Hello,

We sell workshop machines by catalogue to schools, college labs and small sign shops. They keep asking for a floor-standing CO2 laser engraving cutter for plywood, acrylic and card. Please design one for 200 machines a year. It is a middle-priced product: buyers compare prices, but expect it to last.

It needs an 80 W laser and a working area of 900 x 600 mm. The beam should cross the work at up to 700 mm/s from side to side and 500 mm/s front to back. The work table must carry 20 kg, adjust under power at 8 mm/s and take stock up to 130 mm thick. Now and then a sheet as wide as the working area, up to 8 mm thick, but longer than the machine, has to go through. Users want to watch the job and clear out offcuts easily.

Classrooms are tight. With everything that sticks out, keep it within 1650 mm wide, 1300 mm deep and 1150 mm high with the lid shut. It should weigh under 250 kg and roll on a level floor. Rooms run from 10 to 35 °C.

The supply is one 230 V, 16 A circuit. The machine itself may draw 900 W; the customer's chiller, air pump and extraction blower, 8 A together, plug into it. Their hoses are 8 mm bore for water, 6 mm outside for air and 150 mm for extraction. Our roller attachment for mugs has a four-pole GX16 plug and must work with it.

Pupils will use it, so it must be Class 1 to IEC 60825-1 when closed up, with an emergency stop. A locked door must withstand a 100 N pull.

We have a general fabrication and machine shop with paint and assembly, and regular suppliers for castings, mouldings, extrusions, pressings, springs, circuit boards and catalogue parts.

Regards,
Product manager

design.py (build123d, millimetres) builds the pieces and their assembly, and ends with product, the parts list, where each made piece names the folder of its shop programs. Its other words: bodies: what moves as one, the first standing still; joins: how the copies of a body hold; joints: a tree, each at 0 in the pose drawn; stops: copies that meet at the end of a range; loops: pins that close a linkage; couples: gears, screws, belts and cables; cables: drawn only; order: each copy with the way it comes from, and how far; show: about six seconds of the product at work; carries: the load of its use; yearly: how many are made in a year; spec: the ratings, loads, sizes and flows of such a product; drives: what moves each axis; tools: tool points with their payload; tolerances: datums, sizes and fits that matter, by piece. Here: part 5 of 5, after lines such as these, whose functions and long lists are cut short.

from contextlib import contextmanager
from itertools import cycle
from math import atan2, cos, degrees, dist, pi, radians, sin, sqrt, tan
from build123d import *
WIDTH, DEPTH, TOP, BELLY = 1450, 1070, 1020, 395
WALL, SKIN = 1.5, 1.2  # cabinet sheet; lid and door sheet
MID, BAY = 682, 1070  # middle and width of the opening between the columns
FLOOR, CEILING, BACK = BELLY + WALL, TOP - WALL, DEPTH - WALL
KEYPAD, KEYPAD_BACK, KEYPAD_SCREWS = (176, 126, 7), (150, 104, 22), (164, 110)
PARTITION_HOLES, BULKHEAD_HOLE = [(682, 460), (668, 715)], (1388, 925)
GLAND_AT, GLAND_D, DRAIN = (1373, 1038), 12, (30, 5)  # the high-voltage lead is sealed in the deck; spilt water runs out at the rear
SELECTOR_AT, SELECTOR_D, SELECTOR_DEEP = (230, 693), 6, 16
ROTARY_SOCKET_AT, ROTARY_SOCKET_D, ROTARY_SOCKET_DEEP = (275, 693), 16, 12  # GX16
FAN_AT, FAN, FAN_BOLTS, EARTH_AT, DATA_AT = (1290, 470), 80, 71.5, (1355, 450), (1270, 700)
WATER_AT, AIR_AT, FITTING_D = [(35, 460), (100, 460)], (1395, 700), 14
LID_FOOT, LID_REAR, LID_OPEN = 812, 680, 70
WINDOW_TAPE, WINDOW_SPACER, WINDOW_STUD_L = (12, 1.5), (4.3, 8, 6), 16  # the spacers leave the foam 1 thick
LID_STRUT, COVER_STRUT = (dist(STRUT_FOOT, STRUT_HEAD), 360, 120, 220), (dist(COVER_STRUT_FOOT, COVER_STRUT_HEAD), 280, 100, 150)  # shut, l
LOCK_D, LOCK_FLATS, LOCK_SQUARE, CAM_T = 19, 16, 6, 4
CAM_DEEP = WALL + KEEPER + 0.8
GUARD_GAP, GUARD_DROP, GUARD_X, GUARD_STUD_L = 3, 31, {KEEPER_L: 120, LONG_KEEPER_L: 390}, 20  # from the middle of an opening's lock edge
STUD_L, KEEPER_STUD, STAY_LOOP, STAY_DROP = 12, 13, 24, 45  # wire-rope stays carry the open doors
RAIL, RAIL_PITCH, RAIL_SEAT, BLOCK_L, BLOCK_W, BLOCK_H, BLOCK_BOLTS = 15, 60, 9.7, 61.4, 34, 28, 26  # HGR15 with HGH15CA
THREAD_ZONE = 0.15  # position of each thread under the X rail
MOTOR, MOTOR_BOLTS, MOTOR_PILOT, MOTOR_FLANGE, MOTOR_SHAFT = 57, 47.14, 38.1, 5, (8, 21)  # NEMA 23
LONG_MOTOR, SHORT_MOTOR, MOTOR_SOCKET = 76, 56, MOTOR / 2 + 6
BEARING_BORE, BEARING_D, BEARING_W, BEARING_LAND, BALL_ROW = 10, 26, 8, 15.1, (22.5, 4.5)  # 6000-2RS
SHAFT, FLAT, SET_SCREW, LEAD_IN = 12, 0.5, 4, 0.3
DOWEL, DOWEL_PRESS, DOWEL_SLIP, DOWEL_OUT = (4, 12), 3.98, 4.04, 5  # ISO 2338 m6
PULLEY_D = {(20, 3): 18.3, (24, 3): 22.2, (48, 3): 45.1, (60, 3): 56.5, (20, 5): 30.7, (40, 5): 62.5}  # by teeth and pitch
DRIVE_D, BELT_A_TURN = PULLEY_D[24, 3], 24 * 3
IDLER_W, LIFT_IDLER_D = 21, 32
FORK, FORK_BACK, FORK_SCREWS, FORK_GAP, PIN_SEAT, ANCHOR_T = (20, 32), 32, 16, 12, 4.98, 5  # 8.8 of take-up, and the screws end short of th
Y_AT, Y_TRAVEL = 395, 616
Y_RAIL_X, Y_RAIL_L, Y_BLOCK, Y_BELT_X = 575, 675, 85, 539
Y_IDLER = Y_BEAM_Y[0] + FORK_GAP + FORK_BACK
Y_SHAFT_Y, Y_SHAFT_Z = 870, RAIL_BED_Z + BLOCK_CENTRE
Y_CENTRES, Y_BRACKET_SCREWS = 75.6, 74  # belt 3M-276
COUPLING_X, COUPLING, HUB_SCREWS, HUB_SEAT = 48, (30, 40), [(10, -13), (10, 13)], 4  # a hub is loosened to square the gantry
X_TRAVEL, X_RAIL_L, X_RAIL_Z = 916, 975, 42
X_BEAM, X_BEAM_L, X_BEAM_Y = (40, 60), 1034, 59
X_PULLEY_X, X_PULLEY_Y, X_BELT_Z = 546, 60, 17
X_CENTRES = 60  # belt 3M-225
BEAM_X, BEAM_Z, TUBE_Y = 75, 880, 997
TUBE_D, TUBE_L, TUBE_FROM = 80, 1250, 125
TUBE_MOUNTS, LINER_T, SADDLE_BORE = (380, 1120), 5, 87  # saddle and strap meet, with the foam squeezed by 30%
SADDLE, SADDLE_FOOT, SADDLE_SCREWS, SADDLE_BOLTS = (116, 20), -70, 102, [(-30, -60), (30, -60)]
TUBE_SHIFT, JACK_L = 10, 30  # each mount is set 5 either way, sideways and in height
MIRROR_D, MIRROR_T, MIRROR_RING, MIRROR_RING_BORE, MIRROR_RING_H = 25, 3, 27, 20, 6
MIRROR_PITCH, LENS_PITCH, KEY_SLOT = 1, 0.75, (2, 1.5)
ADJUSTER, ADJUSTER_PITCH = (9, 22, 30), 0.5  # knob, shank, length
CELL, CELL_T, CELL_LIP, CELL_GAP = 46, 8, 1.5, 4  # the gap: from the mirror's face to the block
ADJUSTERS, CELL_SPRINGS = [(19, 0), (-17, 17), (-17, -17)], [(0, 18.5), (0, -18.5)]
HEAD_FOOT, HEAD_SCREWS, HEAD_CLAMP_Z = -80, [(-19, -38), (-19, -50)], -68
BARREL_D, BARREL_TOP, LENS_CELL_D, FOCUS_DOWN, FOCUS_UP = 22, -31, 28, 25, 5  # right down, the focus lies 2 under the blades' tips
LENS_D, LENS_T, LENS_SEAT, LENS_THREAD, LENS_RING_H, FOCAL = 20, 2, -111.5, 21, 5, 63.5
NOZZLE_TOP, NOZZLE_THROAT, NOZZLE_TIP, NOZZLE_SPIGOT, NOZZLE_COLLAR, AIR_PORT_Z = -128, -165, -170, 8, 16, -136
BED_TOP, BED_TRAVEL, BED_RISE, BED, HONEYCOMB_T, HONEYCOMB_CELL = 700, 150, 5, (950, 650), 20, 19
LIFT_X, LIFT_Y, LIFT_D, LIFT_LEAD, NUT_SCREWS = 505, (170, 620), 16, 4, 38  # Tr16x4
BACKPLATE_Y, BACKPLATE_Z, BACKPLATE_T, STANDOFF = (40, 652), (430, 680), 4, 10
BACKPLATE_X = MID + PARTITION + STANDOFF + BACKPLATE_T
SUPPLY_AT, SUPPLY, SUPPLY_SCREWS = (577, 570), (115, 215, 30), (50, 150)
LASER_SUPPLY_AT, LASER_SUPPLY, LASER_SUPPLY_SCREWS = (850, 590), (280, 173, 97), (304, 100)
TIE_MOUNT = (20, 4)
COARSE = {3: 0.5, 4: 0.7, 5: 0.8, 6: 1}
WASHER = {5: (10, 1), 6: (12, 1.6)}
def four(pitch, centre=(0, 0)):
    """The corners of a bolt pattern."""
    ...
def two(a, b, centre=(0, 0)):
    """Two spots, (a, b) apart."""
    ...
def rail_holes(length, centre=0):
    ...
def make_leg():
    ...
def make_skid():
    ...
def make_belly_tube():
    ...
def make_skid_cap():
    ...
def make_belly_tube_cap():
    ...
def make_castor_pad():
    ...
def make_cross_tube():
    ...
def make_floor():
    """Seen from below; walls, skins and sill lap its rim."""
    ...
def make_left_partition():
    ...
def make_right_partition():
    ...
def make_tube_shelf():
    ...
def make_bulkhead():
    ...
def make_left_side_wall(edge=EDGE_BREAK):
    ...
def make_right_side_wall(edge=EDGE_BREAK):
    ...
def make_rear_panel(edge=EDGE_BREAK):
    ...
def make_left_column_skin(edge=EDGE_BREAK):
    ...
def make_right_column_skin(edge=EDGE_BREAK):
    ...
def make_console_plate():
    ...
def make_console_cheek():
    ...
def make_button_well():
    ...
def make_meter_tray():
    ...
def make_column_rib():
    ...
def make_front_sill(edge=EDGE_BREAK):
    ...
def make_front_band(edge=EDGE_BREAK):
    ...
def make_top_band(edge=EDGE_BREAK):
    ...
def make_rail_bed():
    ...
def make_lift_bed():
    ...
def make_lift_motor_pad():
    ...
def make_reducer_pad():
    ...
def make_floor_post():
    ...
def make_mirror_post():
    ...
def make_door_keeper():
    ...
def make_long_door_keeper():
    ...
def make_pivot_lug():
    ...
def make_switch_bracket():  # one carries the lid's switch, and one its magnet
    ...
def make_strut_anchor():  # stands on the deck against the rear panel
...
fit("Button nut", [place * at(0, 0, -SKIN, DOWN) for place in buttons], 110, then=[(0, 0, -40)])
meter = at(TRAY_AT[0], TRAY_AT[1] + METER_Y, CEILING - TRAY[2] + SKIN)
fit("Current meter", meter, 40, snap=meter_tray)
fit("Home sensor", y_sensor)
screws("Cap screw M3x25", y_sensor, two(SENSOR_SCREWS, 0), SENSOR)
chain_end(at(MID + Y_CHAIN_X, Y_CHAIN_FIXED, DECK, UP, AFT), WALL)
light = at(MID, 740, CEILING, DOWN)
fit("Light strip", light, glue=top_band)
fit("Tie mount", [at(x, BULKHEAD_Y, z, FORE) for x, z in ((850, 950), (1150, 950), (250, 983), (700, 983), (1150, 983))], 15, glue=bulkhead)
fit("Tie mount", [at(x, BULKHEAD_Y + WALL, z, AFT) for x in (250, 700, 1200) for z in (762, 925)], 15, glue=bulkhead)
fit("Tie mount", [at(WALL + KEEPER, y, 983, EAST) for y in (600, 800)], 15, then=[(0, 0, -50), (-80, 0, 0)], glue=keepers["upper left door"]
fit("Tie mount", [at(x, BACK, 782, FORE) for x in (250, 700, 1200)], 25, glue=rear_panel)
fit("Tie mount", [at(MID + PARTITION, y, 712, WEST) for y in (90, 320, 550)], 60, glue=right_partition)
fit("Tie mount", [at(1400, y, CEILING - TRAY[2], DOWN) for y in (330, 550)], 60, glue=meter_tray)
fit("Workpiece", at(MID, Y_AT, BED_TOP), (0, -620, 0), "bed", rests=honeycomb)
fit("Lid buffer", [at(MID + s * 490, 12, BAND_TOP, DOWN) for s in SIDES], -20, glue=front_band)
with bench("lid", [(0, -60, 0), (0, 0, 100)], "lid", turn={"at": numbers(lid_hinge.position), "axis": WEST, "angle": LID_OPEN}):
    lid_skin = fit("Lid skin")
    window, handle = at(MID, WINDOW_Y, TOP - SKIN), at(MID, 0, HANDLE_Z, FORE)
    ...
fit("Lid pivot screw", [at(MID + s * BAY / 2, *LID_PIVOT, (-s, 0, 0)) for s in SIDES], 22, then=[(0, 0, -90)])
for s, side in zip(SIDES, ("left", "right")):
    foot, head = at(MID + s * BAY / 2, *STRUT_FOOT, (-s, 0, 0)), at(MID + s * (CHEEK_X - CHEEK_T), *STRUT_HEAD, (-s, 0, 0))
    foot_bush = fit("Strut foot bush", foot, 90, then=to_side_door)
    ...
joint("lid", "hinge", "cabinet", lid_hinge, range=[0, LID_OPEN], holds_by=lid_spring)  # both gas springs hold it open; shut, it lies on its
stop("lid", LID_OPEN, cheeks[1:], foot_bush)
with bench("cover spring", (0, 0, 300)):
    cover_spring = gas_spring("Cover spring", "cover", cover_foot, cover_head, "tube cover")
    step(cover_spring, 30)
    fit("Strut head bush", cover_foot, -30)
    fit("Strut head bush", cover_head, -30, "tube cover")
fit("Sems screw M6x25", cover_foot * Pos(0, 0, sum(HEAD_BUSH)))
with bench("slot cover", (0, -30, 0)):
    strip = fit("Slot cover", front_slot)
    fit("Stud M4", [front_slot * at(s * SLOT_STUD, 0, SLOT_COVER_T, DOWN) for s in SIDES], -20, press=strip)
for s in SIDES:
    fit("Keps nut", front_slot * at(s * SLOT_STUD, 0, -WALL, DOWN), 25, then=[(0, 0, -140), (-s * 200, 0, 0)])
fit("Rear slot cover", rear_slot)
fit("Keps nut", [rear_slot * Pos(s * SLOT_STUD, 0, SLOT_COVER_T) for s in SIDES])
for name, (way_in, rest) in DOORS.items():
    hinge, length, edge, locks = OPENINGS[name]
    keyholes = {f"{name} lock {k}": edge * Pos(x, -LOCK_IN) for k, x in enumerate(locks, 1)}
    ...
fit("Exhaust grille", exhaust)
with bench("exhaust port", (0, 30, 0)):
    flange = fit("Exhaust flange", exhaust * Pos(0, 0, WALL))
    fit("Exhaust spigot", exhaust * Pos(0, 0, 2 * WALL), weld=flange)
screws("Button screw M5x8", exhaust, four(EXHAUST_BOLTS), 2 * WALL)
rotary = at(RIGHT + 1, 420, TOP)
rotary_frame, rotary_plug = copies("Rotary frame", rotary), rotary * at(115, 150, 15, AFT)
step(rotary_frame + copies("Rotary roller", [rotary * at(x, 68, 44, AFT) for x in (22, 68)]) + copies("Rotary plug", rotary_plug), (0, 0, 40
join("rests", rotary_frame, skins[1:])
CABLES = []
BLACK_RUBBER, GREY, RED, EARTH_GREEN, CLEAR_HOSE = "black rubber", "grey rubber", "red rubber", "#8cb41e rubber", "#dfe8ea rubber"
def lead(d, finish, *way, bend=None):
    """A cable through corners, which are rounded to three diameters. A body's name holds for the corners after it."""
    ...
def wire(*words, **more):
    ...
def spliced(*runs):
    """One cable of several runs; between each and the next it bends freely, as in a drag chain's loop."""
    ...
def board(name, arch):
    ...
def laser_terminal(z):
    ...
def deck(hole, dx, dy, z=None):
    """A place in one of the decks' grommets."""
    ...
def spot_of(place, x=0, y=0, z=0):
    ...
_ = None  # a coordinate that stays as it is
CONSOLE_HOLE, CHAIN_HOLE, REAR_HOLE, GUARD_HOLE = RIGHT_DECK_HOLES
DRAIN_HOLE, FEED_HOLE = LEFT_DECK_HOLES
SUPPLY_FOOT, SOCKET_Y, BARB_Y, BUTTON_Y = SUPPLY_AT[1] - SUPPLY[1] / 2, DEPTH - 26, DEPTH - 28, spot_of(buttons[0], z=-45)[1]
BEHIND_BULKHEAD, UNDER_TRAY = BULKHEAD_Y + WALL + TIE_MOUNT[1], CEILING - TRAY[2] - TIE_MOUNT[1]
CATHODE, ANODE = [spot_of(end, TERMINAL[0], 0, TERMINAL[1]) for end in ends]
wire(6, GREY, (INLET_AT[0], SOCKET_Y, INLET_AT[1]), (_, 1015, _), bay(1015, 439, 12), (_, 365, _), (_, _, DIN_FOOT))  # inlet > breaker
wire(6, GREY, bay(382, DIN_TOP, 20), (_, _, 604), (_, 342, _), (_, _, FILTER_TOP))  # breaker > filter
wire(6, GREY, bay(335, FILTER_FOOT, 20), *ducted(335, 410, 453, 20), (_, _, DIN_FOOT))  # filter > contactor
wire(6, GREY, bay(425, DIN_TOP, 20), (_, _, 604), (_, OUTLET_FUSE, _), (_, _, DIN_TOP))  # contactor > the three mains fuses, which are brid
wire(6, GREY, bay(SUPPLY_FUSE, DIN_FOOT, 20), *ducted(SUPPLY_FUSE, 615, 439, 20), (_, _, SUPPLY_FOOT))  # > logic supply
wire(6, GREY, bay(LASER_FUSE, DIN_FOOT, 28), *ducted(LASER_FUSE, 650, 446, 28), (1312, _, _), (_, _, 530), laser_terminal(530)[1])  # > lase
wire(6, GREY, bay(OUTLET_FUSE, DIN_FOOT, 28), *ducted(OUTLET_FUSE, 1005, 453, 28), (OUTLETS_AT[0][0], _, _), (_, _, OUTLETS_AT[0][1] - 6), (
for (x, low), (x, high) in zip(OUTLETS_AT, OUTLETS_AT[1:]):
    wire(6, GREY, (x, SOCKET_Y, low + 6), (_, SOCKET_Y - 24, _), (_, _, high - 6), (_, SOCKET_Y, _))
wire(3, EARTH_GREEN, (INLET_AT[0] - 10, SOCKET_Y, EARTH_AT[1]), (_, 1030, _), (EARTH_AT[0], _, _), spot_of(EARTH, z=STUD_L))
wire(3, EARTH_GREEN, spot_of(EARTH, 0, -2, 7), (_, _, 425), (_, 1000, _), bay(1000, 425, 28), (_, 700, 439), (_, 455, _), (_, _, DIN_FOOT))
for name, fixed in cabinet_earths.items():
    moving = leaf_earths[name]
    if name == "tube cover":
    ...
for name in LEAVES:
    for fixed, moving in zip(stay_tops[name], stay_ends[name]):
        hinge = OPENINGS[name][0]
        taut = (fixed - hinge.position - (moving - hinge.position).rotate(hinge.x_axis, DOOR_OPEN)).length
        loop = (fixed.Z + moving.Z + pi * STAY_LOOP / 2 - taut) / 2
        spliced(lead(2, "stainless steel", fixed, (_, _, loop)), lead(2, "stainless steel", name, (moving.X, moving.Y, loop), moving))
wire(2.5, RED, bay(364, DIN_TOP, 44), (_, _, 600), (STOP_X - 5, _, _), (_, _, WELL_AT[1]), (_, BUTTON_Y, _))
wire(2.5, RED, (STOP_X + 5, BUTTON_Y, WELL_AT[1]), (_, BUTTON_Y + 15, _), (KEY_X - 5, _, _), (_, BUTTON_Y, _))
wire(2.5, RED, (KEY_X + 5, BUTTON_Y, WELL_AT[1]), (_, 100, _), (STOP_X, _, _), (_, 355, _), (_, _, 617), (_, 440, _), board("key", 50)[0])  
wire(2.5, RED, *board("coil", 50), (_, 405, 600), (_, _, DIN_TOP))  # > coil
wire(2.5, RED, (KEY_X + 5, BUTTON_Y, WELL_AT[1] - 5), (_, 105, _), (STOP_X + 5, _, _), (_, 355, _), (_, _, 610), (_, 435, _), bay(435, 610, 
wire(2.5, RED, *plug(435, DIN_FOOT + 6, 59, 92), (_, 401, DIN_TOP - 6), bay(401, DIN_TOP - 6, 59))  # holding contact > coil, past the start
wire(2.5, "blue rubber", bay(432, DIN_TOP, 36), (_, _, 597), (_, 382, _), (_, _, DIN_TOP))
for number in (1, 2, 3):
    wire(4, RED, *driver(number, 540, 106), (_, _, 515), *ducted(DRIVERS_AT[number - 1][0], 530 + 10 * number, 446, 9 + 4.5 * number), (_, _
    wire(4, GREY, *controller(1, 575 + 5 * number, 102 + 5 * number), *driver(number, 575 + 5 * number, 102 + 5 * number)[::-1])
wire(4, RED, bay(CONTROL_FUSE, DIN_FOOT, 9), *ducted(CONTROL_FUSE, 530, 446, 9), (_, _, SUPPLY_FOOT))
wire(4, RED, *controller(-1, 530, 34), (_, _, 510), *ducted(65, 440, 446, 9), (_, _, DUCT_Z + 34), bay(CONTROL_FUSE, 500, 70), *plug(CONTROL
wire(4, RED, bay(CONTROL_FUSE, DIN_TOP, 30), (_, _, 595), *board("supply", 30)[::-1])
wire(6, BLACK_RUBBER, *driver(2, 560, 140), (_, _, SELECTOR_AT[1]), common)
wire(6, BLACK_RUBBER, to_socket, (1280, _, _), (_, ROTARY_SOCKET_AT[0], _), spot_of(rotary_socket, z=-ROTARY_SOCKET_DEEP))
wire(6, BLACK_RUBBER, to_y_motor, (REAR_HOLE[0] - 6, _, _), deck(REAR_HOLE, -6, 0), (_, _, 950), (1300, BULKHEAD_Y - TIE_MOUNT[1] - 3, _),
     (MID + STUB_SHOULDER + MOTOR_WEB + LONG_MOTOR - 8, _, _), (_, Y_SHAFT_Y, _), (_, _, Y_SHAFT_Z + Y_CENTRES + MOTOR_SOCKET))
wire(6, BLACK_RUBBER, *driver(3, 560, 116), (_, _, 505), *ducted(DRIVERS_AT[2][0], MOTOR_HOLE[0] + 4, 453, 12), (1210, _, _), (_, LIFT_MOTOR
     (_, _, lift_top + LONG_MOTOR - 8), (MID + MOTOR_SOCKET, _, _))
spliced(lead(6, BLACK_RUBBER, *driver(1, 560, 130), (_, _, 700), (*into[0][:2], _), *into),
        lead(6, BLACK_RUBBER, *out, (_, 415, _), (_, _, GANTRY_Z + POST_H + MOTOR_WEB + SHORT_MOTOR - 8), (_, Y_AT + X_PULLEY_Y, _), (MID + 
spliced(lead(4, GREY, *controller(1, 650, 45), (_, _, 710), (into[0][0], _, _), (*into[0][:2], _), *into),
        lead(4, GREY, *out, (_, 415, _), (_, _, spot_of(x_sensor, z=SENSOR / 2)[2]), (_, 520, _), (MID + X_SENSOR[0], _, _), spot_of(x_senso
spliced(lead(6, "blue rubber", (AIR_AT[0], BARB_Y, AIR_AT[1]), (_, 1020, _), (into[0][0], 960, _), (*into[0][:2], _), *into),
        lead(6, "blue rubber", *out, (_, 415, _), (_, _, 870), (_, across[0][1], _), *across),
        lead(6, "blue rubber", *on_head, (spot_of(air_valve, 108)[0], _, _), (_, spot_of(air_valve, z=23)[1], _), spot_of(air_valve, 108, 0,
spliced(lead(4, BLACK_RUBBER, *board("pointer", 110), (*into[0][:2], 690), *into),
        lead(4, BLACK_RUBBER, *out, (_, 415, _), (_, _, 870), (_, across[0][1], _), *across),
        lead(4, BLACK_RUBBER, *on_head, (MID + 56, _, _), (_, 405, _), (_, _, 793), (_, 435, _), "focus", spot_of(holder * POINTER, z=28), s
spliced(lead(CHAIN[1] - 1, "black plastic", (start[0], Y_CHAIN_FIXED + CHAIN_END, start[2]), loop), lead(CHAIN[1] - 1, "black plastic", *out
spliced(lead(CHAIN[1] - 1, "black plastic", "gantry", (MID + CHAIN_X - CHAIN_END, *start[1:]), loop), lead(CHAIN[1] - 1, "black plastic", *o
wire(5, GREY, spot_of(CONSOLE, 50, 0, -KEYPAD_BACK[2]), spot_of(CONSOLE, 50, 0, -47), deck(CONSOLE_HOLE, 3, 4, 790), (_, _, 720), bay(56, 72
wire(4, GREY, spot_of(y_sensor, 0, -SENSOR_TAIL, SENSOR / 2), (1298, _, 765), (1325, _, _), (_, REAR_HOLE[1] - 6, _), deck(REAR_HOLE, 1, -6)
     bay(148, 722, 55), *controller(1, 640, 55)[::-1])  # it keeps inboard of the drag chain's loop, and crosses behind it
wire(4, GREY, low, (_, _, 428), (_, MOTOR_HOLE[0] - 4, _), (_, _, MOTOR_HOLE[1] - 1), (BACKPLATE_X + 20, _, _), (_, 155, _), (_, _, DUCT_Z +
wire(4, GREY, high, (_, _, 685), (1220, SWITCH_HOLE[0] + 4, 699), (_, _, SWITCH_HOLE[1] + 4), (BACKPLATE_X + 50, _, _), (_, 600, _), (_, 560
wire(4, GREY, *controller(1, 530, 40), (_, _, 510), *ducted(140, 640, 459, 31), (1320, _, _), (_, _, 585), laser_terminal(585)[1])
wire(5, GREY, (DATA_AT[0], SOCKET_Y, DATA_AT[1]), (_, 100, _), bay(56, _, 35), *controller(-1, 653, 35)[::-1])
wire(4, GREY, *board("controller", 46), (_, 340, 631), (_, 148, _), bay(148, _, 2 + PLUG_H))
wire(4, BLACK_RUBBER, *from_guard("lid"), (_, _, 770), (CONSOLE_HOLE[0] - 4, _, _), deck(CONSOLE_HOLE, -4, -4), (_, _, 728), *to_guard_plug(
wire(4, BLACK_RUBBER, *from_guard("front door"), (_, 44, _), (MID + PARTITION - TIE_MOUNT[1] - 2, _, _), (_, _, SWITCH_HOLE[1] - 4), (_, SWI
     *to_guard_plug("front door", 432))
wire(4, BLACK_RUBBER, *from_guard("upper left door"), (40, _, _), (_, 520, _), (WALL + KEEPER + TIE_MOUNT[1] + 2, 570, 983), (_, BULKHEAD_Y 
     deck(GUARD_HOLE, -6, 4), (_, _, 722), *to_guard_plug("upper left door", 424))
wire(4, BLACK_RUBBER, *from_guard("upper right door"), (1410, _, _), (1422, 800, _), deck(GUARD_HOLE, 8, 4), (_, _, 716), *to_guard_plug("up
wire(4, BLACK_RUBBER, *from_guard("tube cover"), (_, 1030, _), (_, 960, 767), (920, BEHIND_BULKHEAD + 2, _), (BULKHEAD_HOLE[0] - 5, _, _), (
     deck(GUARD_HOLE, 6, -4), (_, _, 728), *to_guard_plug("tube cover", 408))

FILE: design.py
wire(4, BLACK_RUBBER, spot_of(flow_switch, 15, -20, 14), (_, DRAIN_HOLE[1] - 6, _), deck(DRAIN_HOLE, -4, -6), (_, _, 762), (200, BEHIND_BULKHEAD + 2, _), (BULKHEAD_HOLE[0] + 2, _, _),
     (_, _, BULKHEAD_HOLE[1] - 4), (_, 850, _), deck(GUARD_HOLE, -6, -4, 880), (_, _, 728), (_, 470, _), (BACKPLATE_X + 45, _, _), *board("flow", 45)[::-1])
wire(4, GREY, *board("laser", 64), (_, laser_terminal(570)[0][1], _), *laser_terminal(570))
wire(4, BLACK_RUBBER, spot_of(fan, FAN / 2, 25, 14), (1345, _, _), (_, 995, _), (_, _, board("fan", 98)[0][2]), *board("fan", 98)[::-1])
wire(4, "white rubber", spot_of(light, 450, 0, 3.5), (1160, _, _), (_, REAR_HOLE[1] + 6, _), (_, _, 975), deck(REAR_HOLE, 1, 6), (_, _, 716), (_, 464, _), (BACKPLATE_X + 30, _, _),
     *board("light", 30)[::-1])

# ---- The tube: high voltage, and its return through the meter; water, and its return through the flow switch
wire(6, RED, spot_of(laser_supply, LASER_SUPPLY[0] / 2 + 10, 68, 75), (_, GLAND_AT[1], _), (_, _, 615), (GLAND_AT[0], _, _), (_, _, 945), (_, TUBE_Y, _), ANODE)  # with a drip loop
wire(3, BLACK_RUBBER, CATHODE, (_, _, BULKHEAD_HOLE[1] + 3), (_, BEHIND_BULKHEAD + 1.5, _), (BULKHEAD_HOLE[0], _, _), (_, 900, _),
     (_, _, UNDER_TRAY - 1.5), (1400, 600, _), (_, meter.position.Y - 4, _), (_, _, 966), (meter.position.X + 15, _, _), spot_of(meter, 15, -4, -22))
wire(3, BLACK_RUBBER, spot_of(meter, -15, 0, -22), (_, _, 960), (1400, _, _), (_, _, UNDER_TRAY - 4.5), (_, 600, _), deck(REAR_HOLE, 6, -2), (_, _, 545),
     (_, laser_terminal(545)[0][1], _), *laser_terminal(545))
wire(12, CLEAR_HOSE, (WATER_AT[0][0], BARB_Y, WATER_AT[0][1]), (_, 1000, _), (_, _, 600), deck(FEED_HOLE, 0, 0, 700), (_, _, 782), (200, BACK - TIE_MOUNT[1] - 6, _), (1265, _, _),
     (_, 942, _), (_, _, 965), spot_of(tube_axis, 85, 0, TUBE_L - 55), spot_of(tube_axis, 40, 0, TUBE_L - 55))
wire(12, CLEAR_HOSE, spot_of(tube_axis, 40, 0, 55), (_, _, 965), deck(DRAIN_HOLE, 2, 3), (_, _, 712), spot_of(flow_switch, 0, 75, 28.5), spot_of(flow_switch, 0, 48, 28.5))
wire(12, CLEAR_HOSE, spot_of(flow_switch, 0, -48, 28.5), (_, _, WATER_AT[1][1]), (_, BARB_Y, _))

COIL_AT, COIL_R, COIL_TURNS = (1312, 408, TOP + 25), 32, 4
COIL = [(COIL_AT[0] + i * COIL_R, COIL_AT[1] - 1.5 * k, COIL_AT[2] + j * COIL_R) for k, (i, j) in enumerate([(1, 1), (1, -1), (-1, -1), (-1, 1)] * COIL_TURNS)]
spliced(lead(5, BLACK_RUBBER, spot_of(rotary, 72, 4, 56), spot_of(rotary, 72, 3, 56)), lead(5, BLACK_RUBBER, (*COIL_AT[:2], COIL[0][2]), *COIL, bend=COIL_R),
        lead(5, BLACK_RUBBER, (COIL_AT[0], COIL[-1][1] - 3, COIL[0][2] + 15), (1352, _, _), spot_of(rotary, 134, 70, 15), spot_of(rotary_plug, z=-25), spot_of(rotary_plug)))

def placed(piece, shape):
    return [place * shape for place in PLACES[piece]]


if __name__ == "__main__":
    assembly = Compound(children=[
        *placed("Floor", make_floor()),  # Floor
        *placed("Left partition", make_left_partition()),  # Left partition
        *placed("Right partition", make_right_partition()),  # Right partition
        *placed("Tube shelf", make_tube_shelf()),  # Tube shelf
        *placed("Bulkhead", make_bulkhead()),  # Bulkhead
        *placed("Left side wall", make_left_side_wall()),  # Left side wall
        *placed("Right side wall", make_right_side_wall()),  # Right side wall
        *placed("Rear panel", make_rear_panel()),  # Rear panel
        *placed("Left column skin", make_left_column_skin()),  # Left column skin
        *placed("Right column skin", make_right_column_skin()),  # Right column skin
        *placed("Console plate", make_console_plate()),  # Console plate
        *placed("Console cheek", make_console_cheek()),  # Console cheek
        *placed("Button well", make_button_well()),  # Button well
        *placed("Meter tray", make_meter_tray()),  # Meter tray
        *placed("Front sill", make_front_sill()),  # Front sill
        *placed("Front band", make_front_band()),  # Front band
        *placed("Top band", make_top_band()),  # Top band
        *placed("Skid cap", make_skid_cap()),  # Skid cap
        *placed("Belly tube cap", make_belly_tube_cap()),  # Belly tube cap
        *placed("Exhaust flange", make_exhaust_flange()),  # Exhaust flange
        *placed("Exhaust spigot", make_exhaust_spigot()),  # Exhaust spigot
        *placed("Exhaust grille", make_exhaust_grille()),  # Exhaust grille
        *placed("Drawer runner", make_drawer_runner()),  # Drawer runner
        *placed("Tube pedestal", make_tube_pedestal()),  # Tube pedestal
        *placed("Leg", make_leg()),  # Leg
        *placed("Skid", make_skid()),  # Skid
        *placed("Belly tube", make_belly_tube()),  # Belly tube
        *placed("Cross tube", make_cross_tube()),  # Cross tube
        *placed("Castor pad", make_castor_pad()),  # Castor pad
        *placed("Column rib", make_column_rib()),  # Column rib
        *placed("Rail bed", make_rail_bed()),  # Rail bed
        *placed("Lift bed", make_lift_bed()),  # Lift bed
        *placed("Lift motor pad", make_lift_motor_pad()),  # Lift motor pad
        *placed("Reducer pad", make_reducer_pad()),  # Reducer pad
        *placed("Floor post", make_floor_post()),  # Floor post
        *placed("Mirror post", make_mirror_post()),  # Mirror post
        *placed("Door keeper", make_door_keeper()),  # Door keeper
        *placed("Long door keeper", make_long_door_keeper()),  # Long door keeper
        *placed("Pivot lug", make_pivot_lug()),  # Pivot lug
        *placed("Switch bracket", make_switch_bracket()),  # Switch bracket
        *placed("Strut anchor", make_strut_anchor()),  # Strut anchor
        *placed("Lid skin", make_lid_skin()),  # Lid skin
        *placed("Front door", make_front_door()),  # Front door
        *placed("Upper side door", make_upper_side_door()),  # Upper side door
        *placed("Lower side door", make_lower_side_door()),  # Lower side door
        *placed("Tube cover", make_tube_cover()),  # Tube cover
        *placed("Tube cover cheek", make_tube_cover_cheek()),  # Tube cover cheek
        *placed("Slot cover", make_slot_cover()),  # Slot cover
        *placed("Rear slot cover", make_rear_slot_cover()),  # Rear slot cover
        *placed("Lid cheek", make_lid_cheek()),  # Lid cheek
        *placed("Lid rib", make_lid_rib()),  # Lid rib
        *placed("Handle doubler", make_handle_doubler()),  # Handle doubler
        *placed("Cover rib", make_cover_rib()),  # Cover rib
        *placed("Cover lug", make_cover_lug()),  # Cover lug
        *placed("Bed long tube", make_bed_long_tube()),  # Bed long tube
        *placed("Bed short tube", make_bed_short_tube()),  # Bed short tube
        *placed("Bed ear", make_bed_ear()),  # Bed ear
        *placed("Blade comb", make_blade_comb()),  # Blade comb
        *placed("Blade stop", make_blade_stop()),  # Blade stop
        *placed("Bed stop", make_bed_stop()),  # Bed stop
        *placed("Lift motor bracket", make_lift_motor_bracket()),  # Lift motor bracket
        *placed("Lock cam", make_lock_cam()),  # Lock cam
        *placed("Y anchor", make_y_anchor()),  # Y anchor
        *placed("Chain bracket", make_chain_bracket()),  # Chain bracket
        *placed("Tube bracket", make_tube_bracket()),  # Tube bracket
        *placed("Backplate", make_backplate()),  # Backplate
        *placed("Supply strap", make_supply_strap()),  # Supply strap
        *placed("Scrap drawer", make_scrap_drawer()),  # Scrap drawer
        *placed("Chain tray", make_chain_tray()),  # Chain tray
        *placed("Drawer lip", make_drawer_lip()),  # Drawer lip
        *placed("Levelling shim", make_levelling_shim()),  # Levelling shim
        *placed("Y flag", make_y_flag()),  # Y flag
        *placed("Long window clamp", make_long_window_clamp()),  # Long window clamp
        *placed("Short window clamp", make_short_window_clamp()),  # Short window clamp
        *placed("Window", make_window()),  # Window
        *placed("Handle", make_handle()),  # Handle
        *placed("Lid bush", make_lid_bush()),  # Lid bush
        *placed("Stub shaft", make_stub_shaft()),  # Stub shaft
        *placed("Cross shaft", make_cross_shaft()),  # Cross shaft
        *placed("Jackshaft", make_jackshaft()),  # Jackshaft
        *placed("Strut foot bush", make_strut_foot_bush()),  # Strut foot bush
        *placed("Strut head bush", make_strut_head_bush()),  # Strut head bush
        *placed("Left Y beam", make_left_y_beam()),  # Left Y beam
        *placed("Right Y beam", make_right_y_beam()),  # Right Y beam
        *placed("X beam", make_x_beam()),  # X beam
        *placed("Blade", make_blade()),  # Blade
        *placed("Foot housing", make_foot_housing()),  # Foot housing
        *placed("Bearing block", make_bearing_block()),  # Bearing block
        *placed("Y motor bracket", make_y_motor_bracket()),  # Y motor bracket
        *placed("Idler spacer", make_idler_spacer()),  # Idler spacer
        *placed("Motor post", make_motor_post()),  # Motor post
        *placed("Belt jaw", make_belt_jaw()),  # Belt jaw
        *placed("Belt block", make_belt_block()),  # Belt block
        *placed("Left end plate", make_left_end_plate()),  # Left end plate
        *placed("Right end plate", make_right_end_plate()),  # Right end plate
        *placed("X motor plate", make_x_motor_plate()),  # X motor plate
        *placed("X anchor", make_x_anchor()),  # X anchor
        *placed("Idler fork", make_idler_fork()),  # Idler fork
        *placed("Mirror riser", make_mirror_riser()),  # Mirror riser
        *placed("Mirror block", make_mirror_block()),  # Mirror block
        *placed("Head plate", make_head_plate()),  # Head plate
        *placed("Pointer holder", make_pointer_holder()),  # Pointer holder
        *placed("Head body", make_head_body()),  # Head body
        *placed("Mirror plate", make_mirror_plate()),  # Mirror plate
        *placed("Mirror ring", make_mirror_ring()),  # Mirror ring
        *placed("Lens barrel", make_lens_barrel()),  # Lens barrel
        *placed("Lens ring", make_lens_ring()),  # Lens ring
        *placed("Nozzle", make_nozzle()),  # Nozzle
        *placed("Adjuster", make_adjuster()),  # Adjuster
        *placed("Mirror spring", make_mirror_spring()),  # Mirror spring
        *placed("Tube saddle", make_tube_saddle()),  # Tube saddle
        *placed("Tube strap", make_tube_strap()),  # Tube strap
        *placed("Interlock board", make_interlock_board()),  # Interlock board
        *placed("Buffer bracket", make_buffer_bracket()),  # Buffer bracket
        *placed("Cap screw M4x10", make_cap_screw(4, 10)),  # Cap screw M4x10
        *placed("Cap screw M3x16", make_cap_screw(3, 16)),  # Cap screw M3x16
        *placed("Cap screw M4x12", make_cap_screw(4, 12)),  # Cap screw M4x12
        *placed("Cap screw M4x16", make_cap_screw(4, 16)),  # Cap screw M4x16
        *placed("Cap screw M4x25", make_cap_screw(4, 25)),  # Cap screw M4x25
        *placed("Cap screw M6x20", make_cap_screw(6, 20)),  # Cap screw M6x20
        *placed("Cap screw M3x6", make_cap_screw(3, 6)),  # Cap screw M3x6
        *placed("Cap screw M3x25", make_cap_screw(3, 25)),  # Cap screw M3x25
        *placed("Cap screw M5x70", make_cap_screw(5, 70)),  # Cap screw M5x70
        *placed("Cap screw M4x8", make_cap_screw(4, 8)),  # Cap screw M4x8
        *placed("Cap screw M4x30", make_cap_screw(4, 30)),  # Cap screw M4x30
        *placed("Cap screw M3x8", make_cap_screw(3, 8)),  # Cap screw M3x8
        *placed("Cap screw M4x50", make_cap_screw(4, 50)),  # Cap screw M4x50
        *placed("Cap screw M5x45", make_cap_screw(5, 45)),  # Cap screw M5x45
        *placed("Cap screw M6x55", make_cap_screw(6, 55)),  # Cap screw M6x55
        *placed("Button screw M6x10", make_button_screw(6, 10)),  # Button screw M6x10
        *placed("Button screw M8x40", make_button_screw(8, 40)),  # Button screw M8x40
        *placed("Button screw M5x8", make_button_screw(5, 8)),  # Button screw M5x8
        *placed("Button screw M5x10", make_button_screw(5, 10)),  # Button screw M5x10
        *placed("Button screw M3x10", make_button_screw(3, 10)),  # Button screw M3x10
        *placed("Button screw M4x6", make_button_screw(4, 6)),  # Button screw M4x6
        *placed("Button screw M4x10", make_button_screw(4, 10)),  # Button screw M4x10
        *placed("Sems screw M5x12", make_sems_screw(5, 12)),  # Sems screw M5x12
        *placed("Sems screw M5x16", make_sems_screw(5, 16)),  # Sems screw M5x16
        *placed("Sems screw M6x20", make_sems_screw(6, 20)),  # Sems screw M6x20
        *placed("Sems screw M6x25", make_sems_screw(6, 25)),  # Sems screw M6x25
        *placed("Sems screw M6x35", make_sems_screw(6, 35)),  # Sems screw M6x35
        *placed("Set screw", make_set_screw()),  # Set screw
        *placed("Nut M4", make_nut(4, 7, 3.2)),  # Nut M4
        *placed("Stop nut M3", make_stop_nut(3, 5.5, 2.4, 4)),  # Stop nut M3
        *placed("Stop nut M4", make_stop_nut(4, 7, 3.2, 5)),  # Stop nut M4
        *placed("Adjuster nut", make_nut(4, 7, 2)),  # Adjuster nut
        *placed("Tube jack", make_jack_screw()),  # Tube jack
        *placed("Jack nut", make_nut(5, 8, 2.5)),  # Jack nut
        *placed("Clinch nut M4", make_clinch_nut(4)),  # Clinch nut M4
        *placed("Clinch nut M5", make_clinch_nut(5)),  # Clinch nut M5
        *placed("Standoff M3", make_ring(3, 4.2, STANDOFF)),  # Standoff M3
        *placed("Standoff M4", make_ring(4, 7.1, STANDOFF)),  # Standoff M4
        *placed("Stud M4", make_ring(0, 4, STUD_L)),  # Stud M4
        *placed("Cabinet stud", make_ring(0, 4, STUD_L)),  # Cabinet stud
        *placed("Earth stud", make_ring(0, 4, STUD_L)),  # Earth stud
        *placed("Window stud", make_ring(0, 4, WINDOW_STUD_L)),  # Window stud
        *placed("Magnet stud", make_ring(0, 3, GUARD_STUD_L)),  # Magnet stud
        *placed("Window spacer", make_ring(*WINDOW_SPACER)),  # Window spacer
        *placed("Window tape", make_window_tape()),  # Window tape
        *placed("Idler pin", make_pin(5, FORK[1])),  # Idler pin
        *placed("Dowel", make_pin(*DOWEL)),  # Dowel
        *placed("Lid buffer", make_lid_buffer()),  # Lid buffer
        *placed("Bearing outer ring", make_bearing_ring(BEARING_D, 0.03)),  # Bearing outer ring
        *placed("Bearing inner ring", make_bearing_ring(BEARING_BORE, 0)),  # Bearing inner ring
        *placed("Keps nut", make_keps_nut()),  # Keps nut
        *placed("Door pivot screw", make_shoulder_screw(5, 7, 3)),  # Door pivot screw
        *placed("Lid pivot screw", make_shoulder_screw(6, 8, 10)),  # Lid pivot screw
        *placed("Bumper", make_bumper()),  # Bumper
        *placed("Tie mount", make_tie_mount()),  # Tie mount
        *placed("Grommet", make_grommet()),  # Grommet
        *placed("Gland", make_gland()),  # Gland
        *placed("Gland nut", make_nut(GLAND_D, 17, 5)),  # Gland nut
        *placed("Castor fork", make_castor_fork()),  # Castor fork
        *placed("Castor wheel", make_castor_wheel()),  # Castor wheel
        *placed("Lock body", make_lock_body()),  # Lock body
        *placed("Lock plug", make_lock_plug()),  # Lock plug
        *placed("Mains lock body", make_lock_body()),  # Mains lock body
        *placed("Mains lock plug", make_lock_plug()),  # Mains lock plug
        *placed("Lock nut", make_nut(LOCK_D, 23, 3)),  # Lock nut
        *placed("Gas spring rod", make_gas_spring_rod(LID_STRUT[-1])),  # Gas spring rod
        *placed("Gas spring tube", make_gas_spring_tube(*LID_STRUT)),  # Gas spring tube
        *placed("Cover spring rod", make_gas_spring_rod(COVER_STRUT[-1])),  # Cover spring rod
        *placed("Cover spring tube", make_gas_spring_tube(*COVER_STRUT)),  # Cover spring tube
        *placed("Rotary frame", make_rotary_frame()),  # Rotary frame
        *placed("Rotary roller", make_rotary_roller()),  # Rotary roller
        *placed("Rotary plug", make_rotary_plug()),  # Rotary plug
        *placed("Y rail", make_rail(Y_RAIL_L)),  # Y rail
        *placed("Y rail block", make_rail_block()),  # Y rail block
        *placed("X rail", make_rail(X_RAIL_L)),  # X rail
        *placed("X rail block", make_rail_block()),  # X rail block
        *placed("Long stator", make_stator(LONG_MOTOR)),  # Long stator
        *placed("Long rotor", make_rotor(LONG_MOTOR)),  # Long rotor
        *placed("Short stator", make_stator(SHORT_MOTOR)),  # Short stator
        *placed("Short rotor", make_rotor(SHORT_MOTOR)),  # Short rotor
        *placed("Pinion 20", make_pulley(20, 3, MOTOR_SHAFT[0])),  # Pinion 20
        *placed("Pulley 24", make_pulley(24, 3, SHAFT)),  # Pulley 24
        *placed("Pulley 48", make_pulley(48, 3, SHAFT)),  # Pulley 48
        *placed("Pulley 60", make_pulley(60, 3, SHAFT)),  # Pulley 60
        *placed("Lift pinion", make_pulley(20, 5, MOTOR_SHAFT[0])),  # Lift pinion
        *placed("Lift pulley", make_pulley(40, 5, SHAFT)),  # Lift pulley
        *placed("Idler wheel", make_idler_wheel(DRIVE_D, 5)),  # Idler wheel
        *placed("Idler sleeve", make_idler_sleeve(5)),  # Idler sleeve
        *placed("Lift idler wheel", make_idler_wheel(LIFT_IDLER_D, 8)),  # Lift idler wheel
        *placed("Lift idler sleeve", make_idler_sleeve(8)),  # Lift idler sleeve
        *placed("X belt", make_belt(DRIVE_D, DRIVE_D, 2 * X_PULLEY_X)),  # X belt
        *placed("Y belt", make_belt(DRIVE_D, DRIVE_D, Y_SHAFT_Y - Y_IDLER)),  # Y belt
        *placed("X reducer belt", make_belt(PULLEY_D[48, 3], PULLEY_D[20, 3], X_CENTRES)),  # X reducer belt
        *placed("Y reducer belt", make_belt(PULLEY_D[60, 3], PULLEY_D[20, 3], Y_CENTRES)),  # Y reducer belt
        *placed("Lift belt", make_lift_belt()),  # Lift belt
        *placed("Coupling", make_coupling()),  # Coupling
        *placed("Lift screw", make_lift_screw()),  # Lift screw
        *placed("Lift nut", make_lift_nut()),  # Lift nut
        *placed("Honeycomb", make_honeycomb()),  # Honeycomb
        *placed("Workpiece", make_workpiece()),  # Workpiece
        *placed("Chain end", make_chain_end()),  # Chain end
        *placed("Laser tube", make_laser_tube()),  # Laser tube
        *placed("Tube end", make_tube_end()),  # Tube end
        *placed("Resonator mirror", make_ring(0, LENS_D, LENS_T)),  # Resonator mirror
        *placed("Tube liner", make_ring(TUBE_D, TUBE_D + 2 * LINER_T, SADDLE[1])),  # Tube liner
        *placed("Anode sleeve", make_anode_sleeve()),  # Anode sleeve
        *placed("Anode potting", make_anode_potting()),  # Anode potting
        *placed("Mirror", make_ring(0, MIRROR_D, MIRROR_T)),  # Mirror
        *placed("Lens", make_ring(0, LENS_D, LENS_T)),  # Lens
        *placed("Red pointer", make_round((0, -12), (9, -12), (9, 12), (0, 12))),  # Red pointer
        *placed("Air valve", make_air_valve()),  # Air valve
        *placed("Bulkhead fitting", make_fitting()),  # Bulkhead fitting
        *placed("Air fitting", make_air_fitting()),  # Air fitting
        *placed("Fitting nut", make_nut(FITTING_D, 19, 4)),  # Fitting nut
        *placed("Flow switch", make_flow_switch()),  # Flow switch
        *placed("Keypad", make_keypad()),  # Keypad
        *placed("Screen", make_screen()),  # Screen
        *placed("Keys", make_keys()),  # Keys
        *placed("Stop button", make_stop_button()),  # Stop button
        *placed("Start switch", make_start_switch()),  # Start switch
        *placed("Button nut", make_nut(22, 28, 8)),  # Button nut
        *placed("Current meter", make_meter()),  # Current meter
        *placed("Mains inlet", make_mains_inlet()),  # Mains inlet

        *placed("Mains outlet", make_mains_outlet()),  # Mains outlet
        *placed("Data socket", make_data_socket()),  # Data socket
        *placed("Fan", make_fan()),  # Fan
        *placed("Controller", make_controller()),  # Controller
        *placed("Controller plugs", make_plug_row(26)),  # Controller plugs
        *placed("Driver", make_driver()),  # Driver
        *placed("Driver plugs", make_plug_row(12)),  # Driver plugs
        *placed("Mains filter", make_mains_filter()),  # Mains filter
        *placed("Equipment rail", make_din_rail()),  # Equipment rail
        *placed("Breaker", make_breaker()),  # Breaker
        *placed("Contactor", make_contactor()),  # Contactor
        *placed("Terminal row", make_terminal_row()),  # Terminal row
        *placed("Logic supply", make_logic_supply()),  # Logic supply
        *placed("Laser supply", make_laser_supply()),  # Laser supply
        *placed("Wire duct", make_wire_duct()),  # Wire duct
        *placed("Duct cover", make_duct_cover()),  # Duct cover
        *placed("Guard switch", make_guard_case()),  # Guard switch
        *placed("Guard magnet", make_guard_case()),  # Guard magnet
        *placed("Rotary selector", make_selector()),  # Rotary selector
        *placed("Selector nut", make_nut(SELECTOR_D, 10, 3)),  # Selector nut
        *placed("Rotary socket", make_rotary_socket()),  # Rotary socket
        *placed("Socket nut", make_nut(ROTARY_SOCKET_D, 19, 3)),  # Socket nut
        *placed("Home sensor", make_home_sensor()),  # Home sensor
        *placed("Light strip", make_light_strip()),  # Light strip
    ])


def made(material, finish, *names, **more):
    return {name: {"folder": name.lower().replace(" ", "_"), "material": material, "finish": finish, **more} for name in names}


def bought(name, material, finish, grams=None, **more):
    return {"bought": name, "material": material, "finish": finish, **({"grams": grams} if grams else {}), **more}


def thread(d, pitch, start, end, male=False):
    return {"male": male, "d": d, "pitch": pitch, "from": start, "to": end}


def tapped(d, spots, z0, z1):
    return [thread(d, COARSE[d], (x, y, z0), (x, y, z1)) for x, y in spots]


def axial(d, pitch, z0, z1, male=False):
    return [thread(d, pitch, (0, 0, z0), (0, 0, z1), male)]


def sems_screw(d, length):
    return bought(f"socket cap screw M{d}x{length} with captive washer, ISO 10644", "steel", "zinc steel", threads=axial(d, COARSE[d], 0, WASHER[d][1] - length, True))


def timing_pulley(teeth, pitch, bore):
    return bought(f"timing pulley HTD {pitch}M, {teeth} teeth, 15 wide, bore {bore}", ALUMINIUM, "aluminium", threads=[thread(4, 0.7, (PULLEY_D[teeth, pitch] / 2, 0, 0), (bore / 2, 0, 0))])


def timing_belt(name):
    return bought(f"timing belt {name}, 15 wide", "rubber CR", "black rubber")


SHEET, STEEL, ALUMINIUM, PROFILE = "steel DC01", "mild steel S235", "aluminium 6061-T6", "aluminium 6063-T6"
WHITE, BLUE, BLACK, BLACK_ANODISED = "#f1eee4 paint", "#1450b4 paint", "black paint", "black anodised aluminium"
TUBE_NAME = "sealed CO2 laser tube 80 W, 80 x 1250, water cooled"
KEYPAD_NAME = "control panel with 5 inch display, 5 V"
LIFT_SET = "lead screw Tr16x4 with flanged brass nut, ends machined"

PIECES = {
    **made(SHEET, WHITE, "Floor", "Left partition", "Right partition", "Tube shelf", "Bulkhead", "Left side wall", "Right side wall", "Rear panel", "Left column skin",
           "Right column skin", "Console plate", "Console cheek", "Button well", "Meter tray", "Front sill", "Front band", "Top band", "Skid cap", "Belly tube cap",
           "Exhaust flange", "Exhaust spigot", "Exhaust grille", "Drawer runner", "Tube pedestal"),
    **made(STEEL, WHITE, "Leg", "Skid", "Belly tube", "Cross tube", "Castor pad", "Column rib", "Rail bed", "Lift bed", "Lift motor pad", "Reducer pad",
           "Floor post", "Mirror post", "Door keeper", "Long door keeper", "Pivot lug", "Switch bracket", "Strut anchor"),
    **made(SHEET, BLUE, "Lid skin", "Front door", "Upper side door", "Lower side door", "Tube cover", "Tube cover cheek", "Slot cover", "Rear slot cover"),
    **made(STEEL, BLUE, "Lid cheek", "Lid rib", "Handle doubler", "Cover rib", "Cover lug"),
    **made(STEEL, BLACK, "Bed long tube", "Bed short tube", "Bed ear", "Blade comb", "Blade stop", "Bed stop"),
    **made(STEEL, "zinc steel", "Lift motor bracket", "Lock cam", "Y anchor", "Chain bracket", "Tube bracket", "Backplate"),
    **made("galvanised steel DX51D", "zinc steel", "Supply strap", "Scrap drawer", "Chain tray", "Drawer lip", "Levelling shim", "Y flag", "Long window clamp", "Short window clamp"),
    **made("acrylic", "#1c1622 plastic", "Window"),
    **made("stainless steel 304", "polished stainless steel", "Handle"),
    **made("phosphor bronze", "bronze", "Lid bush"),
    **made("steel C45", "blackened steel", "Stub shaft", "Cross shaft", "Jackshaft", "Strut foot bush", "Strut head bush"),
    **made(PROFILE, "anodised aluminium", "Left Y beam", "Right Y beam", "X beam"),
    **made(PROFILE, BLACK_ANODISED, "Blade"),
    **made(ALUMINIUM, "anodised aluminium", "Foot housing", "Bearing block", "Y motor bracket", "Idler spacer", "Motor post", "Belt jaw", "Belt block"),
    **made(ALUMINIUM, BLACK_ANODISED, "Left end plate", "Right end plate", "X motor plate", "X anchor", "Idler fork", "Mirror riser", "Mirror block", "Head plate", "Pointer holder"),
    **made(ALUMINIUM, BLACK_ANODISED, "Head body", threads=[thread(4, ADJUSTER_PITCH, (0, -CELL / 2, HEAD_CLAMP_Z), (0, -BARREL_D / 2, HEAD_CLAMP_Z))]),
    **made(ALUMINIUM, BLACK_ANODISED, "Mirror plate",
           threads=axial(MIRROR_RING, MIRROR_PITCH, CELL_T - CELL_LIP, 1.6) + [thread(4, ADJUSTER_PITCH, (x, y, CELL_T - CELL_LIP), (x, y, -CELL_LIP)) for x, y in ADJUSTERS]),
    **made(ALUMINIUM, BLACK_ANODISED, "Mirror ring", threads=axial(MIRROR_RING, MIRROR_PITCH, MIRROR_RING_H, 0, True)),
    **made(ALUMINIUM, BLACK_ANODISED, "Lens barrel", threads=axial(LENS_THREAD, LENS_PITCH, NOZZLE_TOP, LENS_SEAT - 1.2)),
    **made(ALUMINIUM, BLACK_ANODISED, "Lens ring", threads=axial(LENS_THREAD, LENS_PITCH, LENS_RING_H, 0, True)),
    **made(ALUMINIUM, BLACK_ANODISED, "Nozzle", threads=axial(LENS_THREAD, LENS_PITCH, NOZZLE_TOP + 2, NOZZLE_TOP + NOZZLE_SPIGOT, True)),
    **made("brass C360", "brass", "Adjuster", threads=axial(4, ADJUSTER_PITCH, 20, 0, True)),
    **made("stainless steel 304", "stainless steel", "Mirror spring"),
    **made("acetal (POM)", "#e8e4d0 plastic", "Tube saddle", "Tube strap"),
    **made("FR4", "green", "Interlock board"),
    **made(ALUMINIUM, BLACK_ANODISED, "Buffer bracket"),
    **{name: {"bought": "ISO4762 " + name.split()[-1]} for name in PLACES if name.startswith("Cap screw")},
    **{name: {"bought": "ISO7380 " + name.split()[-1]} for name in PLACES if name.startswith("Button screw")},
    **{f"Sems screw M{d}x{length}": sems_screw(d, length) for d, length in ((5, 12), (5, 16), (6, 20), (6, 25), (6, 35))},
    "Set screw": {"bought": "ISO4026 M4x4"},
    "Nut M4": {"bought": "ISO4032 M4"},
    "Stop nut M3": {"bought": "ISO10511 M3"},
    "Stop nut M4": {"bought": "ISO10511 M4"},
    "Adjuster nut": {"bought": "ISO4035 M4x0.5", "finish": "brass"},
    "Tube jack": bought("knurled thumb screw M5x30, DIN 653", "steel", "zinc steel", threads=axial(5, 0.8, 0, -JACK_L, True)),
    "Jack nut": {"bought": "ISO4035 M5"},
    "Clinch nut M4": {"bought": "CLINCH M4"},
    "Clinch nut M5": {"bought": "CLINCH M5"},
    "Standoff M3": {"bought": "STANDOFF M3x10"},
    "Standoff M4": {"bought": "STANDOFF M4x10"},
    "Stud M4": {"bought": "STUD M4x12", "finish": BLUE},  # heads are coated with their sheet; threads and earth seats stay bare
    "Cabinet stud": {"bought": "STUD M4x12", "finish": WHITE},
    "Earth stud": {"bought": "STUD M4x12"},
    "Window stud": {"bought": "STUD M4x16", "finish": BLUE},
    "Magnet stud": {"bought": "STUD M3x20", "finish": BLUE},
    "Window spacer": bought("spacer sleeve 8 x 4.3 x 6", "steel", "zinc steel"),
    "Window tape": bought("self-adhesive foam glazing tape 12 x 1.5", "foam", "black rubber"),
    "Idler pin": {"bought": "ISO2338 5x32"},
    "Dowel": {"bought": "ISO2338 4x12"},
    "Lid buffer": {"bought": "FOOT 10x3"},
    "Bearing outer ring": bought("BEARING 6000-2RS", "bearing steel 100Cr6", "steel"),
    "Bearing inner ring": bought("BEARING 6000-2RS", "bearing steel 100Cr6", "steel"),
    "Keps nut": bought("nut M4 with captive toothed washer", "steel", "zinc steel", threads=axial(4, 0.7, 0, 4)),
    "Door pivot screw": bought("shoulder screw M5, shoulder 7 x 3", "steel", "zinc steel", threads=axial(5, 0.8, 0, -7, True)),
    "Lid pivot screw": bought("shoulder screw M6, shoulder 8 x 10", "steel", "zinc steel", threads=axial(6, 1, 0, -9, True)),
    "Bumper": bought("rubber buffer 15 x 15 with M4 stud, 70 Shore A", "rubber NR", "black rubber", threads=axial(4, 0.7, 0, -10, True)),
    "Tie mount": bought("self-adhesive cable tie mount 20 x 20", "PA6", "white plastic"),
    "Grommet": bought("grommet for a 28 hole", "rubber EPDM", "black rubber"),
    "Gland": {"bought": "GLAND M12"},
    "Gland nut": bought("lock nut M12x1.5 for a cable gland", "PA6", "black plastic", threads=axial(GLAND_D, 1.5, 0, 5)),
    "Castor fork": bought("swivel castor 63 with brake, 100 kg", "steel", "black paint"),
    "Castor wheel": bought("swivel castor 63 with brake, 100 kg", "PA6", "black plastic"),
    "Lock body": bought("quarter-turn cam lock 19 x 20", "zinc", "chrome", threads=axial(LOCK_D, 1, 0, -20, True)),
    "Lock plug": bought("quarter-turn cam lock 19 x 20", "zinc", "dark grey paint", threads=tapped(4, [(0, 0)], 0.2 - CAM_DEEP - CAM_T, -13)),
    "Mains lock body": bought("quarter-turn cam lock 19 x 20, with a key that fits no other lock", "zinc", "chrome", threads=axial(LOCK_D, 1, 0, -20, True)),
    "Mains lock plug": bought("quarter-turn cam lock 19 x 20, with a key that fits no other lock", "zinc", "dark grey paint", threads=tapped(4, [(0, 0)], 0.2 - CAM_DEEP - CAM_T, -13)),
    "Lock nut": bought("panel nut M19x1", "steel", "zinc steel", threads=axial(LOCK_D, 1, 0, 3)),
    "Gas spring rod": bought("gas spring 8/18, 350 N, 360 long, stroke 120, with eyes", "steel", "chrome"),
    "Gas spring tube": bought("gas spring 8/18, 350 N, 360 long, stroke 120, with eyes", "steel", "black paint"),
    "Cover spring rod": bought("gas spring 8/18, 150 N, 280 long, stroke 100, with eyes", "steel", "chrome"),
    "Cover spring tube": bought("gas spring 8/18, 150 N, 280 long, stroke 100, with eyes", "steel", "black paint"),
    "Rotary frame": bought("roller rotary attachment", ALUMINIUM, "black paint"),
    "Rotary roller": bought("roller rotary attachment", ALUMINIUM, "aluminium"),
    "Rotary plug": bought("roller rotary attachment", "zinc", "nickel"),  # GX16, four poles
    "Y rail": bought("linear guide HGR15 x 675 with block HGH15CA", "bearing steel 100Cr6", "steel"),
    "Y rail block": bought("linear guide HGR15 x 675 with block HGH15CA", "bearing steel 100Cr6", "steel", 180, threads=tapped(4, four(BLOCK_BOLTS), BLOCK_H, BLOCK_H - 6)),
    "X rail": bought("linear guide HGR15 x 975 with block HGH15CA", "bearing steel 100Cr6", "steel"),
    "X rail block": bought("linear guide HGR15 x 975 with block HGH15CA", "bearing steel 100Cr6", "steel", 180, threads=tapped(4, four(BLOCK_BOLTS), BLOCK_H, BLOCK_H - 6)),
    "Long stator": bought("stepper motor NEMA 23 x 76, 2 N m, 3 A, 24 V", "steel", "black paint", 800),
    "Long rotor": bought("stepper motor NEMA 23 x 76, 2 N m, 3 A, 24 V", "steel", "steel", 300),
    "Short stator": bought("stepper motor NEMA 23 x 56, 1.2 N m, 3 A, 24 V", "steel", "black paint", 520),
    "Short rotor": bought("stepper motor NEMA 23 x 56, 1.2 N m, 3 A, 24 V", "steel", "steel", 200),
    "Pinion 20": timing_pulley(20, 3, MOTOR_SHAFT[0]),
    "Pulley 24": timing_pulley(24, 3, SHAFT),
    "Pulley 48": timing_pulley(48, 3, SHAFT),
    "Pulley 60": timing_pulley(60, 3, SHAFT),
    "Lift pinion": timing_pulley(20, 5, MOTOR_SHAFT[0]),
    "Lift pulley": timing_pulley(40, 5, SHAFT),
    "Idler wheel": bought("idler pulley 22 with two ball bearings, bore 5", ALUMINIUM, "aluminium"),
    "Idler sleeve": bought("idler pulley 22 with two ball bearings, bore 5", "steel", "steel"),
    "Lift idler wheel": bought("idler pulley 32 with two ball bearings, bore 8", ALUMINIUM, "aluminium"),
    "Lift idler sleeve": bought("idler pulley 32 with two ball bearings, bore 8", "steel", "steel"),
    "X belt": timing_belt("HTD 3M, open length 2190"),
    "Y belt": timing_belt("HTD 3M, open length 1564"),
    "X reducer belt": timing_belt("HTD 225-3M"),
    "Y reducer belt": timing_belt("HTD 276-3M"),
    "Lift belt": timing_belt("HTD 3400-5M"),
    "Coupling": bought("backlash-free jaw coupling 30 x 40 with clamp hubs, bores 10 and 12", ALUMINIUM, "aluminium", threads=[thread(4, 0.7, (x, -0.75, z), (x, -11, z)) for x, z in HUB_SCREWS]),
    "Lift screw": bought(LIFT_SET, "steel C45", "steel"),
    "Lift nut": bought(LIFT_SET, "brass C360", "brass", threads=tapped(5, two(0, NUT_SCREWS), 0, -10)),
    "Honeycomb": bought("framed honeycomb table 950 x 650", ALUMINIUM, "#59616b paint", 5000),
    "Workpiece": bought("birch plywood 600 x 400 x 3", "plywood", "maple", prop=True),
    "Chain end": bought("end bracket of drag chain 15 x 20", "PA6-GF30", "black plastic"),
    "Laser tube": bought(TUBE_NAME, "glass", "clear"),
    "Tube end": bought(TUBE_NAME, ALUMINIUM, "#a01838 paint"),
    "Resonator mirror": bought(TUBE_NAME, "glass", "gold"),
    "Tube liner": bought("self-adhesive cellular rubber strip 20 x 5", "foam", "black rubber"),
    "Anode sleeve": bought("high-voltage end cap for a laser tube, 40 kV", "silicone rubber", "white rubber"),
    "Anode potting": bought("silicone potting compound, 20 kV a mm", "silicone rubber", "white rubber"),
    "Mirror": bought("gold-coated silicon mirror 25 x 3", "glass", "gold"),
    "Lens": bought("zinc selenide lens 20, focal length 63.5", "glass", "#e8b030 plastic"),
    "Red pointer": bought("red dot diode module 9 x 24, 5 V 5 mW", "brass C360", "brass"),
    "Air valve": bought("push-in swivel elbow throttle M5 for 6 hose", "brass C360", "nickel", threads=axial(5, 0.8, 0, -4, True)),
    "Bulkhead fitting": bought("bulkhead hose barb M14x1", "brass C360", "brass", threads=axial(FITTING_D, 1, 0, -10, True)),
    "Air fitting": bought("push-in bulkhead union M14x1 for 6 hose", "brass C360", "nickel", threads=axial(FITTING_D, 1, 0, -24, True)),
    "Fitting nut": bought("panel nut M14x1", "brass C360", "brass", threads=axial(FITTING_D, 1, 0, 4)),
    "Flow switch": bought("water flow switch 24 V, 8 barbs", "acetal (POM)", "white plastic"),
    "Keypad": bought(KEYPAD_NAME, "ABS", "#ececec plastic", 380, threads=tapped(3, four(KEYPAD_SCREWS), 0, 6)),
    "Screen": bought(KEYPAD_NAME, "glass", "#464e5a plastic"),
    "Keys": bought(KEYPAD_NAME, "PC", "#9db4c6 plastic"),
    "Stop button": bought("emergency stop button 22 mm, 230 V 6 A, one break contact", "PA6-GF30 V0", "#c8201c plastic", threads=axial(22, 1.5, 0, -14, True)),
    "Start switch": bought("key switch 22 mm, off - on - start with spring return, 230 V 6 A", "PA6-GF30 V0", "#1c7a48 plastic", threads=axial(22, 1.5, 0, -14, True)),
    "Button nut": bought("panel nut M22x1.5", "PA6-GF30", "black plastic", threads=axial(22, 1.5, 0, 8)),
    "Current meter": bought("snap-in panel meter 0 to 50 mA, 79 x 43", "ABS", "dark grey plastic", 60),
    "Mains inlet": bought("mains inlet socket IEC 60320 C20, 230 V 16 A, snap-in", "PA6 V0", "black plastic"),
    "Mains outlet": bought("outlet socket IEC 60320 F, 230 V 10 A, snap-in", "PA6 V0", "black plastic"),
    "Data socket": bought("panel coupler for network and USB, snap-in", "PA6 V0", "black plastic"),
    "Fan": bought("fan 80 x 25, 24 V 2 W", "PBT-GF30", "black plastic", threads=tapped(4, four(FAN_BOLTS), 0, 25)),
    "Controller": bought("laser motion controller, 4 axes, 24 V 1 A", "ABS", "#dcdcd4 plastic", 480),
    "Controller plugs": bought("laser motion controller, 4 axes, 24 V 1 A", "PA6", "#2f9e58 plastic"),
    "Driver": bought("stepper driver 20 to 50 V, 4.2 A peak", ALUMINIUM, "black paint", 280),
    "Driver plugs": bought("stepper driver 20 to 50 V, 4.2 A peak", "PA6", "#2f9e58 plastic"),
    "Mains filter": bought("mains filter 230 V 16 A", "steel", "nickel", 150),
    "Equipment rail": bought("top-hat rail EN 60715 35 x 7.5", "steel", "zinc steel"),
    "Breaker": bought("circuit breaker with 30 mA residual-current trip, two poles, 230 V C16", "PA6 V0", "#e4e4e0 plastic"),
    "Contactor": bought("contactor 18 A with one auxiliary make contact, coil 230 V", "PA6 V0", "dark grey plastic"),
    "Terminal row": bought("terminal blocks 2.5 mm2, four of them with fuses 5 x 20", "PA6 V0", "#c8702c plastic"),
    "Logic supply": bought("enclosed power supply 230 V to 24 V, 350 W", ALUMINIUM, "aluminium", 760, threads=tapped(4, four(SUPPLY_SCREWS), 0, 7)),
    "Laser supply": bought("enclosed laser power supply 230 V 500 W", ALUMINIUM, "#30343a paint", 3200),
    "Wire duct": bought("slotted wiring duct 40 x 40", "PVC", "#aab2bc plastic"),
    "Duct cover": bought("cover for wiring duct 40", "PVC", "#aab2bc plastic"),
    "Guard switch": bought("coded magnetic safety switch 36 x 26 x 13, two contacts, 24 V 0.4 A", "PBT-GF30", "#c8201c plastic"),
    "Guard magnet": bought("coded magnet 36 x 26 x 13", "PBT-GF30", "#c8201c plastic"),
    "Rotary selector": bought("toggle switch, four-pole changeover, 30 V 5 A", "PBT-GF30", "nickel", threads=axial(SELECTOR_D, 0.75, -WALL, 6, True)),
    "Selector nut": {"bought": "ISO4035 M6x0.75"},
    "Rotary socket": bought("keyed panel socket GX16, four poles, 5 A", "zinc", "nickel", threads=axial(ROTARY_SOCKET_D, 1, 0, -8, True)),
    "Socket nut": bought("panel nut M16x1", "brass C360", "nickel", threads=axial(ROTARY_SOCKET_D, 1, 0, 3)),
    "Home sensor": bought("inductive proximity sensor SN04, 24 V", "ABS", "#e0a020 plastic"),
    "Light strip": bought("self-adhesive LED bar 900, 24 V 9 W", ALUMINIUM, "white plastic", 150),
}

product = {
    "name": "CO2 laser engraving cutter 900 x 600",
    "yearly": 200,
    "pieces": PIECES,
    "bodies": BODIES,
    "joins": JOINS,
    "joints": JOINTS,
    "stops": STOPS,
    "loops": LOOPS,
    "couples": COUPLES,
    "drives": [  # peak: holding torque through the gearing; rated: the 0.3, 0.22 and 1 N m that the motors have left at full speed
        {"joint": "gantry", "by": y_motor, "rated": 70, "peak": 470, "speed": 500},
        {"joint": "head", "by": x_motor, "rated": 40, "peak": 225, "speed": 700},
        {"joint": "bed", "by": lift_motor, "rated": 900, "peak": 1800, "speed": 8},
    ],
    "tools": [{"on": nozzle[0], "at": [MID, Y_AT, BEAM_Z + NOZZLE_TIP], "payload_kg": 0}, {"on": honeycomb[0], "at": [MID, Y_AT, BED_TOP], "payload_kg": 20}],
    "carries": [{"on": honeycomb, "newtons": 200}],
    "tolerances": {  # the rail's threads are drilled and tapped from one zero, in the set-up that mills its seat
        "X beam": {"features": [{"at": [x, X_BEAM_Y + 3, X_RAIL_Z], "d": 4, "position": THREAD_ZONE} for x in rail_holes(X_RAIL_L)]},
    },
    "cables": CABLES,
    "order": ORDER,  # clinching comes before welding, and the nuts of leads and stays after coating
    "show": [
        {"move": {"lid": LID_OPEN, "bed": -90, "gantry": 160, "head": 230}, "seconds": 1.5},
        {"move": {"bed": 0}, "seconds": 1},
        {"move": {"head": -230}, "seconds": 0.8},
        {"move": {"gantry": -160}, "seconds": 0.7},
        {"move": {"head": 230}, "seconds": 0.8},
        {"move": {"gantry": 160}, "seconds": 0.7},
        {"move": {"gantry": 0, "head": 0, "lid": 0}, "seconds": 1.2},
    ],
    "spec": {
        "grams": 194000,
        "volts": 230,
        "watts": 900,  # without what is plugged into the outlets
        "mates": [[plate, "NEMA 23"] for plate in ("X motor plate-1", "Y motor bracket-1", "Lift motor bracket-1")],
        "flows": [
            {"of": "water", "bar": 1, "in": spot_of(tube_axis, 38, 0, TUBE_L - 55), "out": spot_of(tube_axis, 38, 0, 55), "bore": 5},
            {"of": "air", "bar": 0.3, "in": spot_of(air_valve, 16, 0, 23), "out": spot_of(HEAD, z=NOZZLE_TIP + 1), "bore": 1.5},
        ],
    },
}
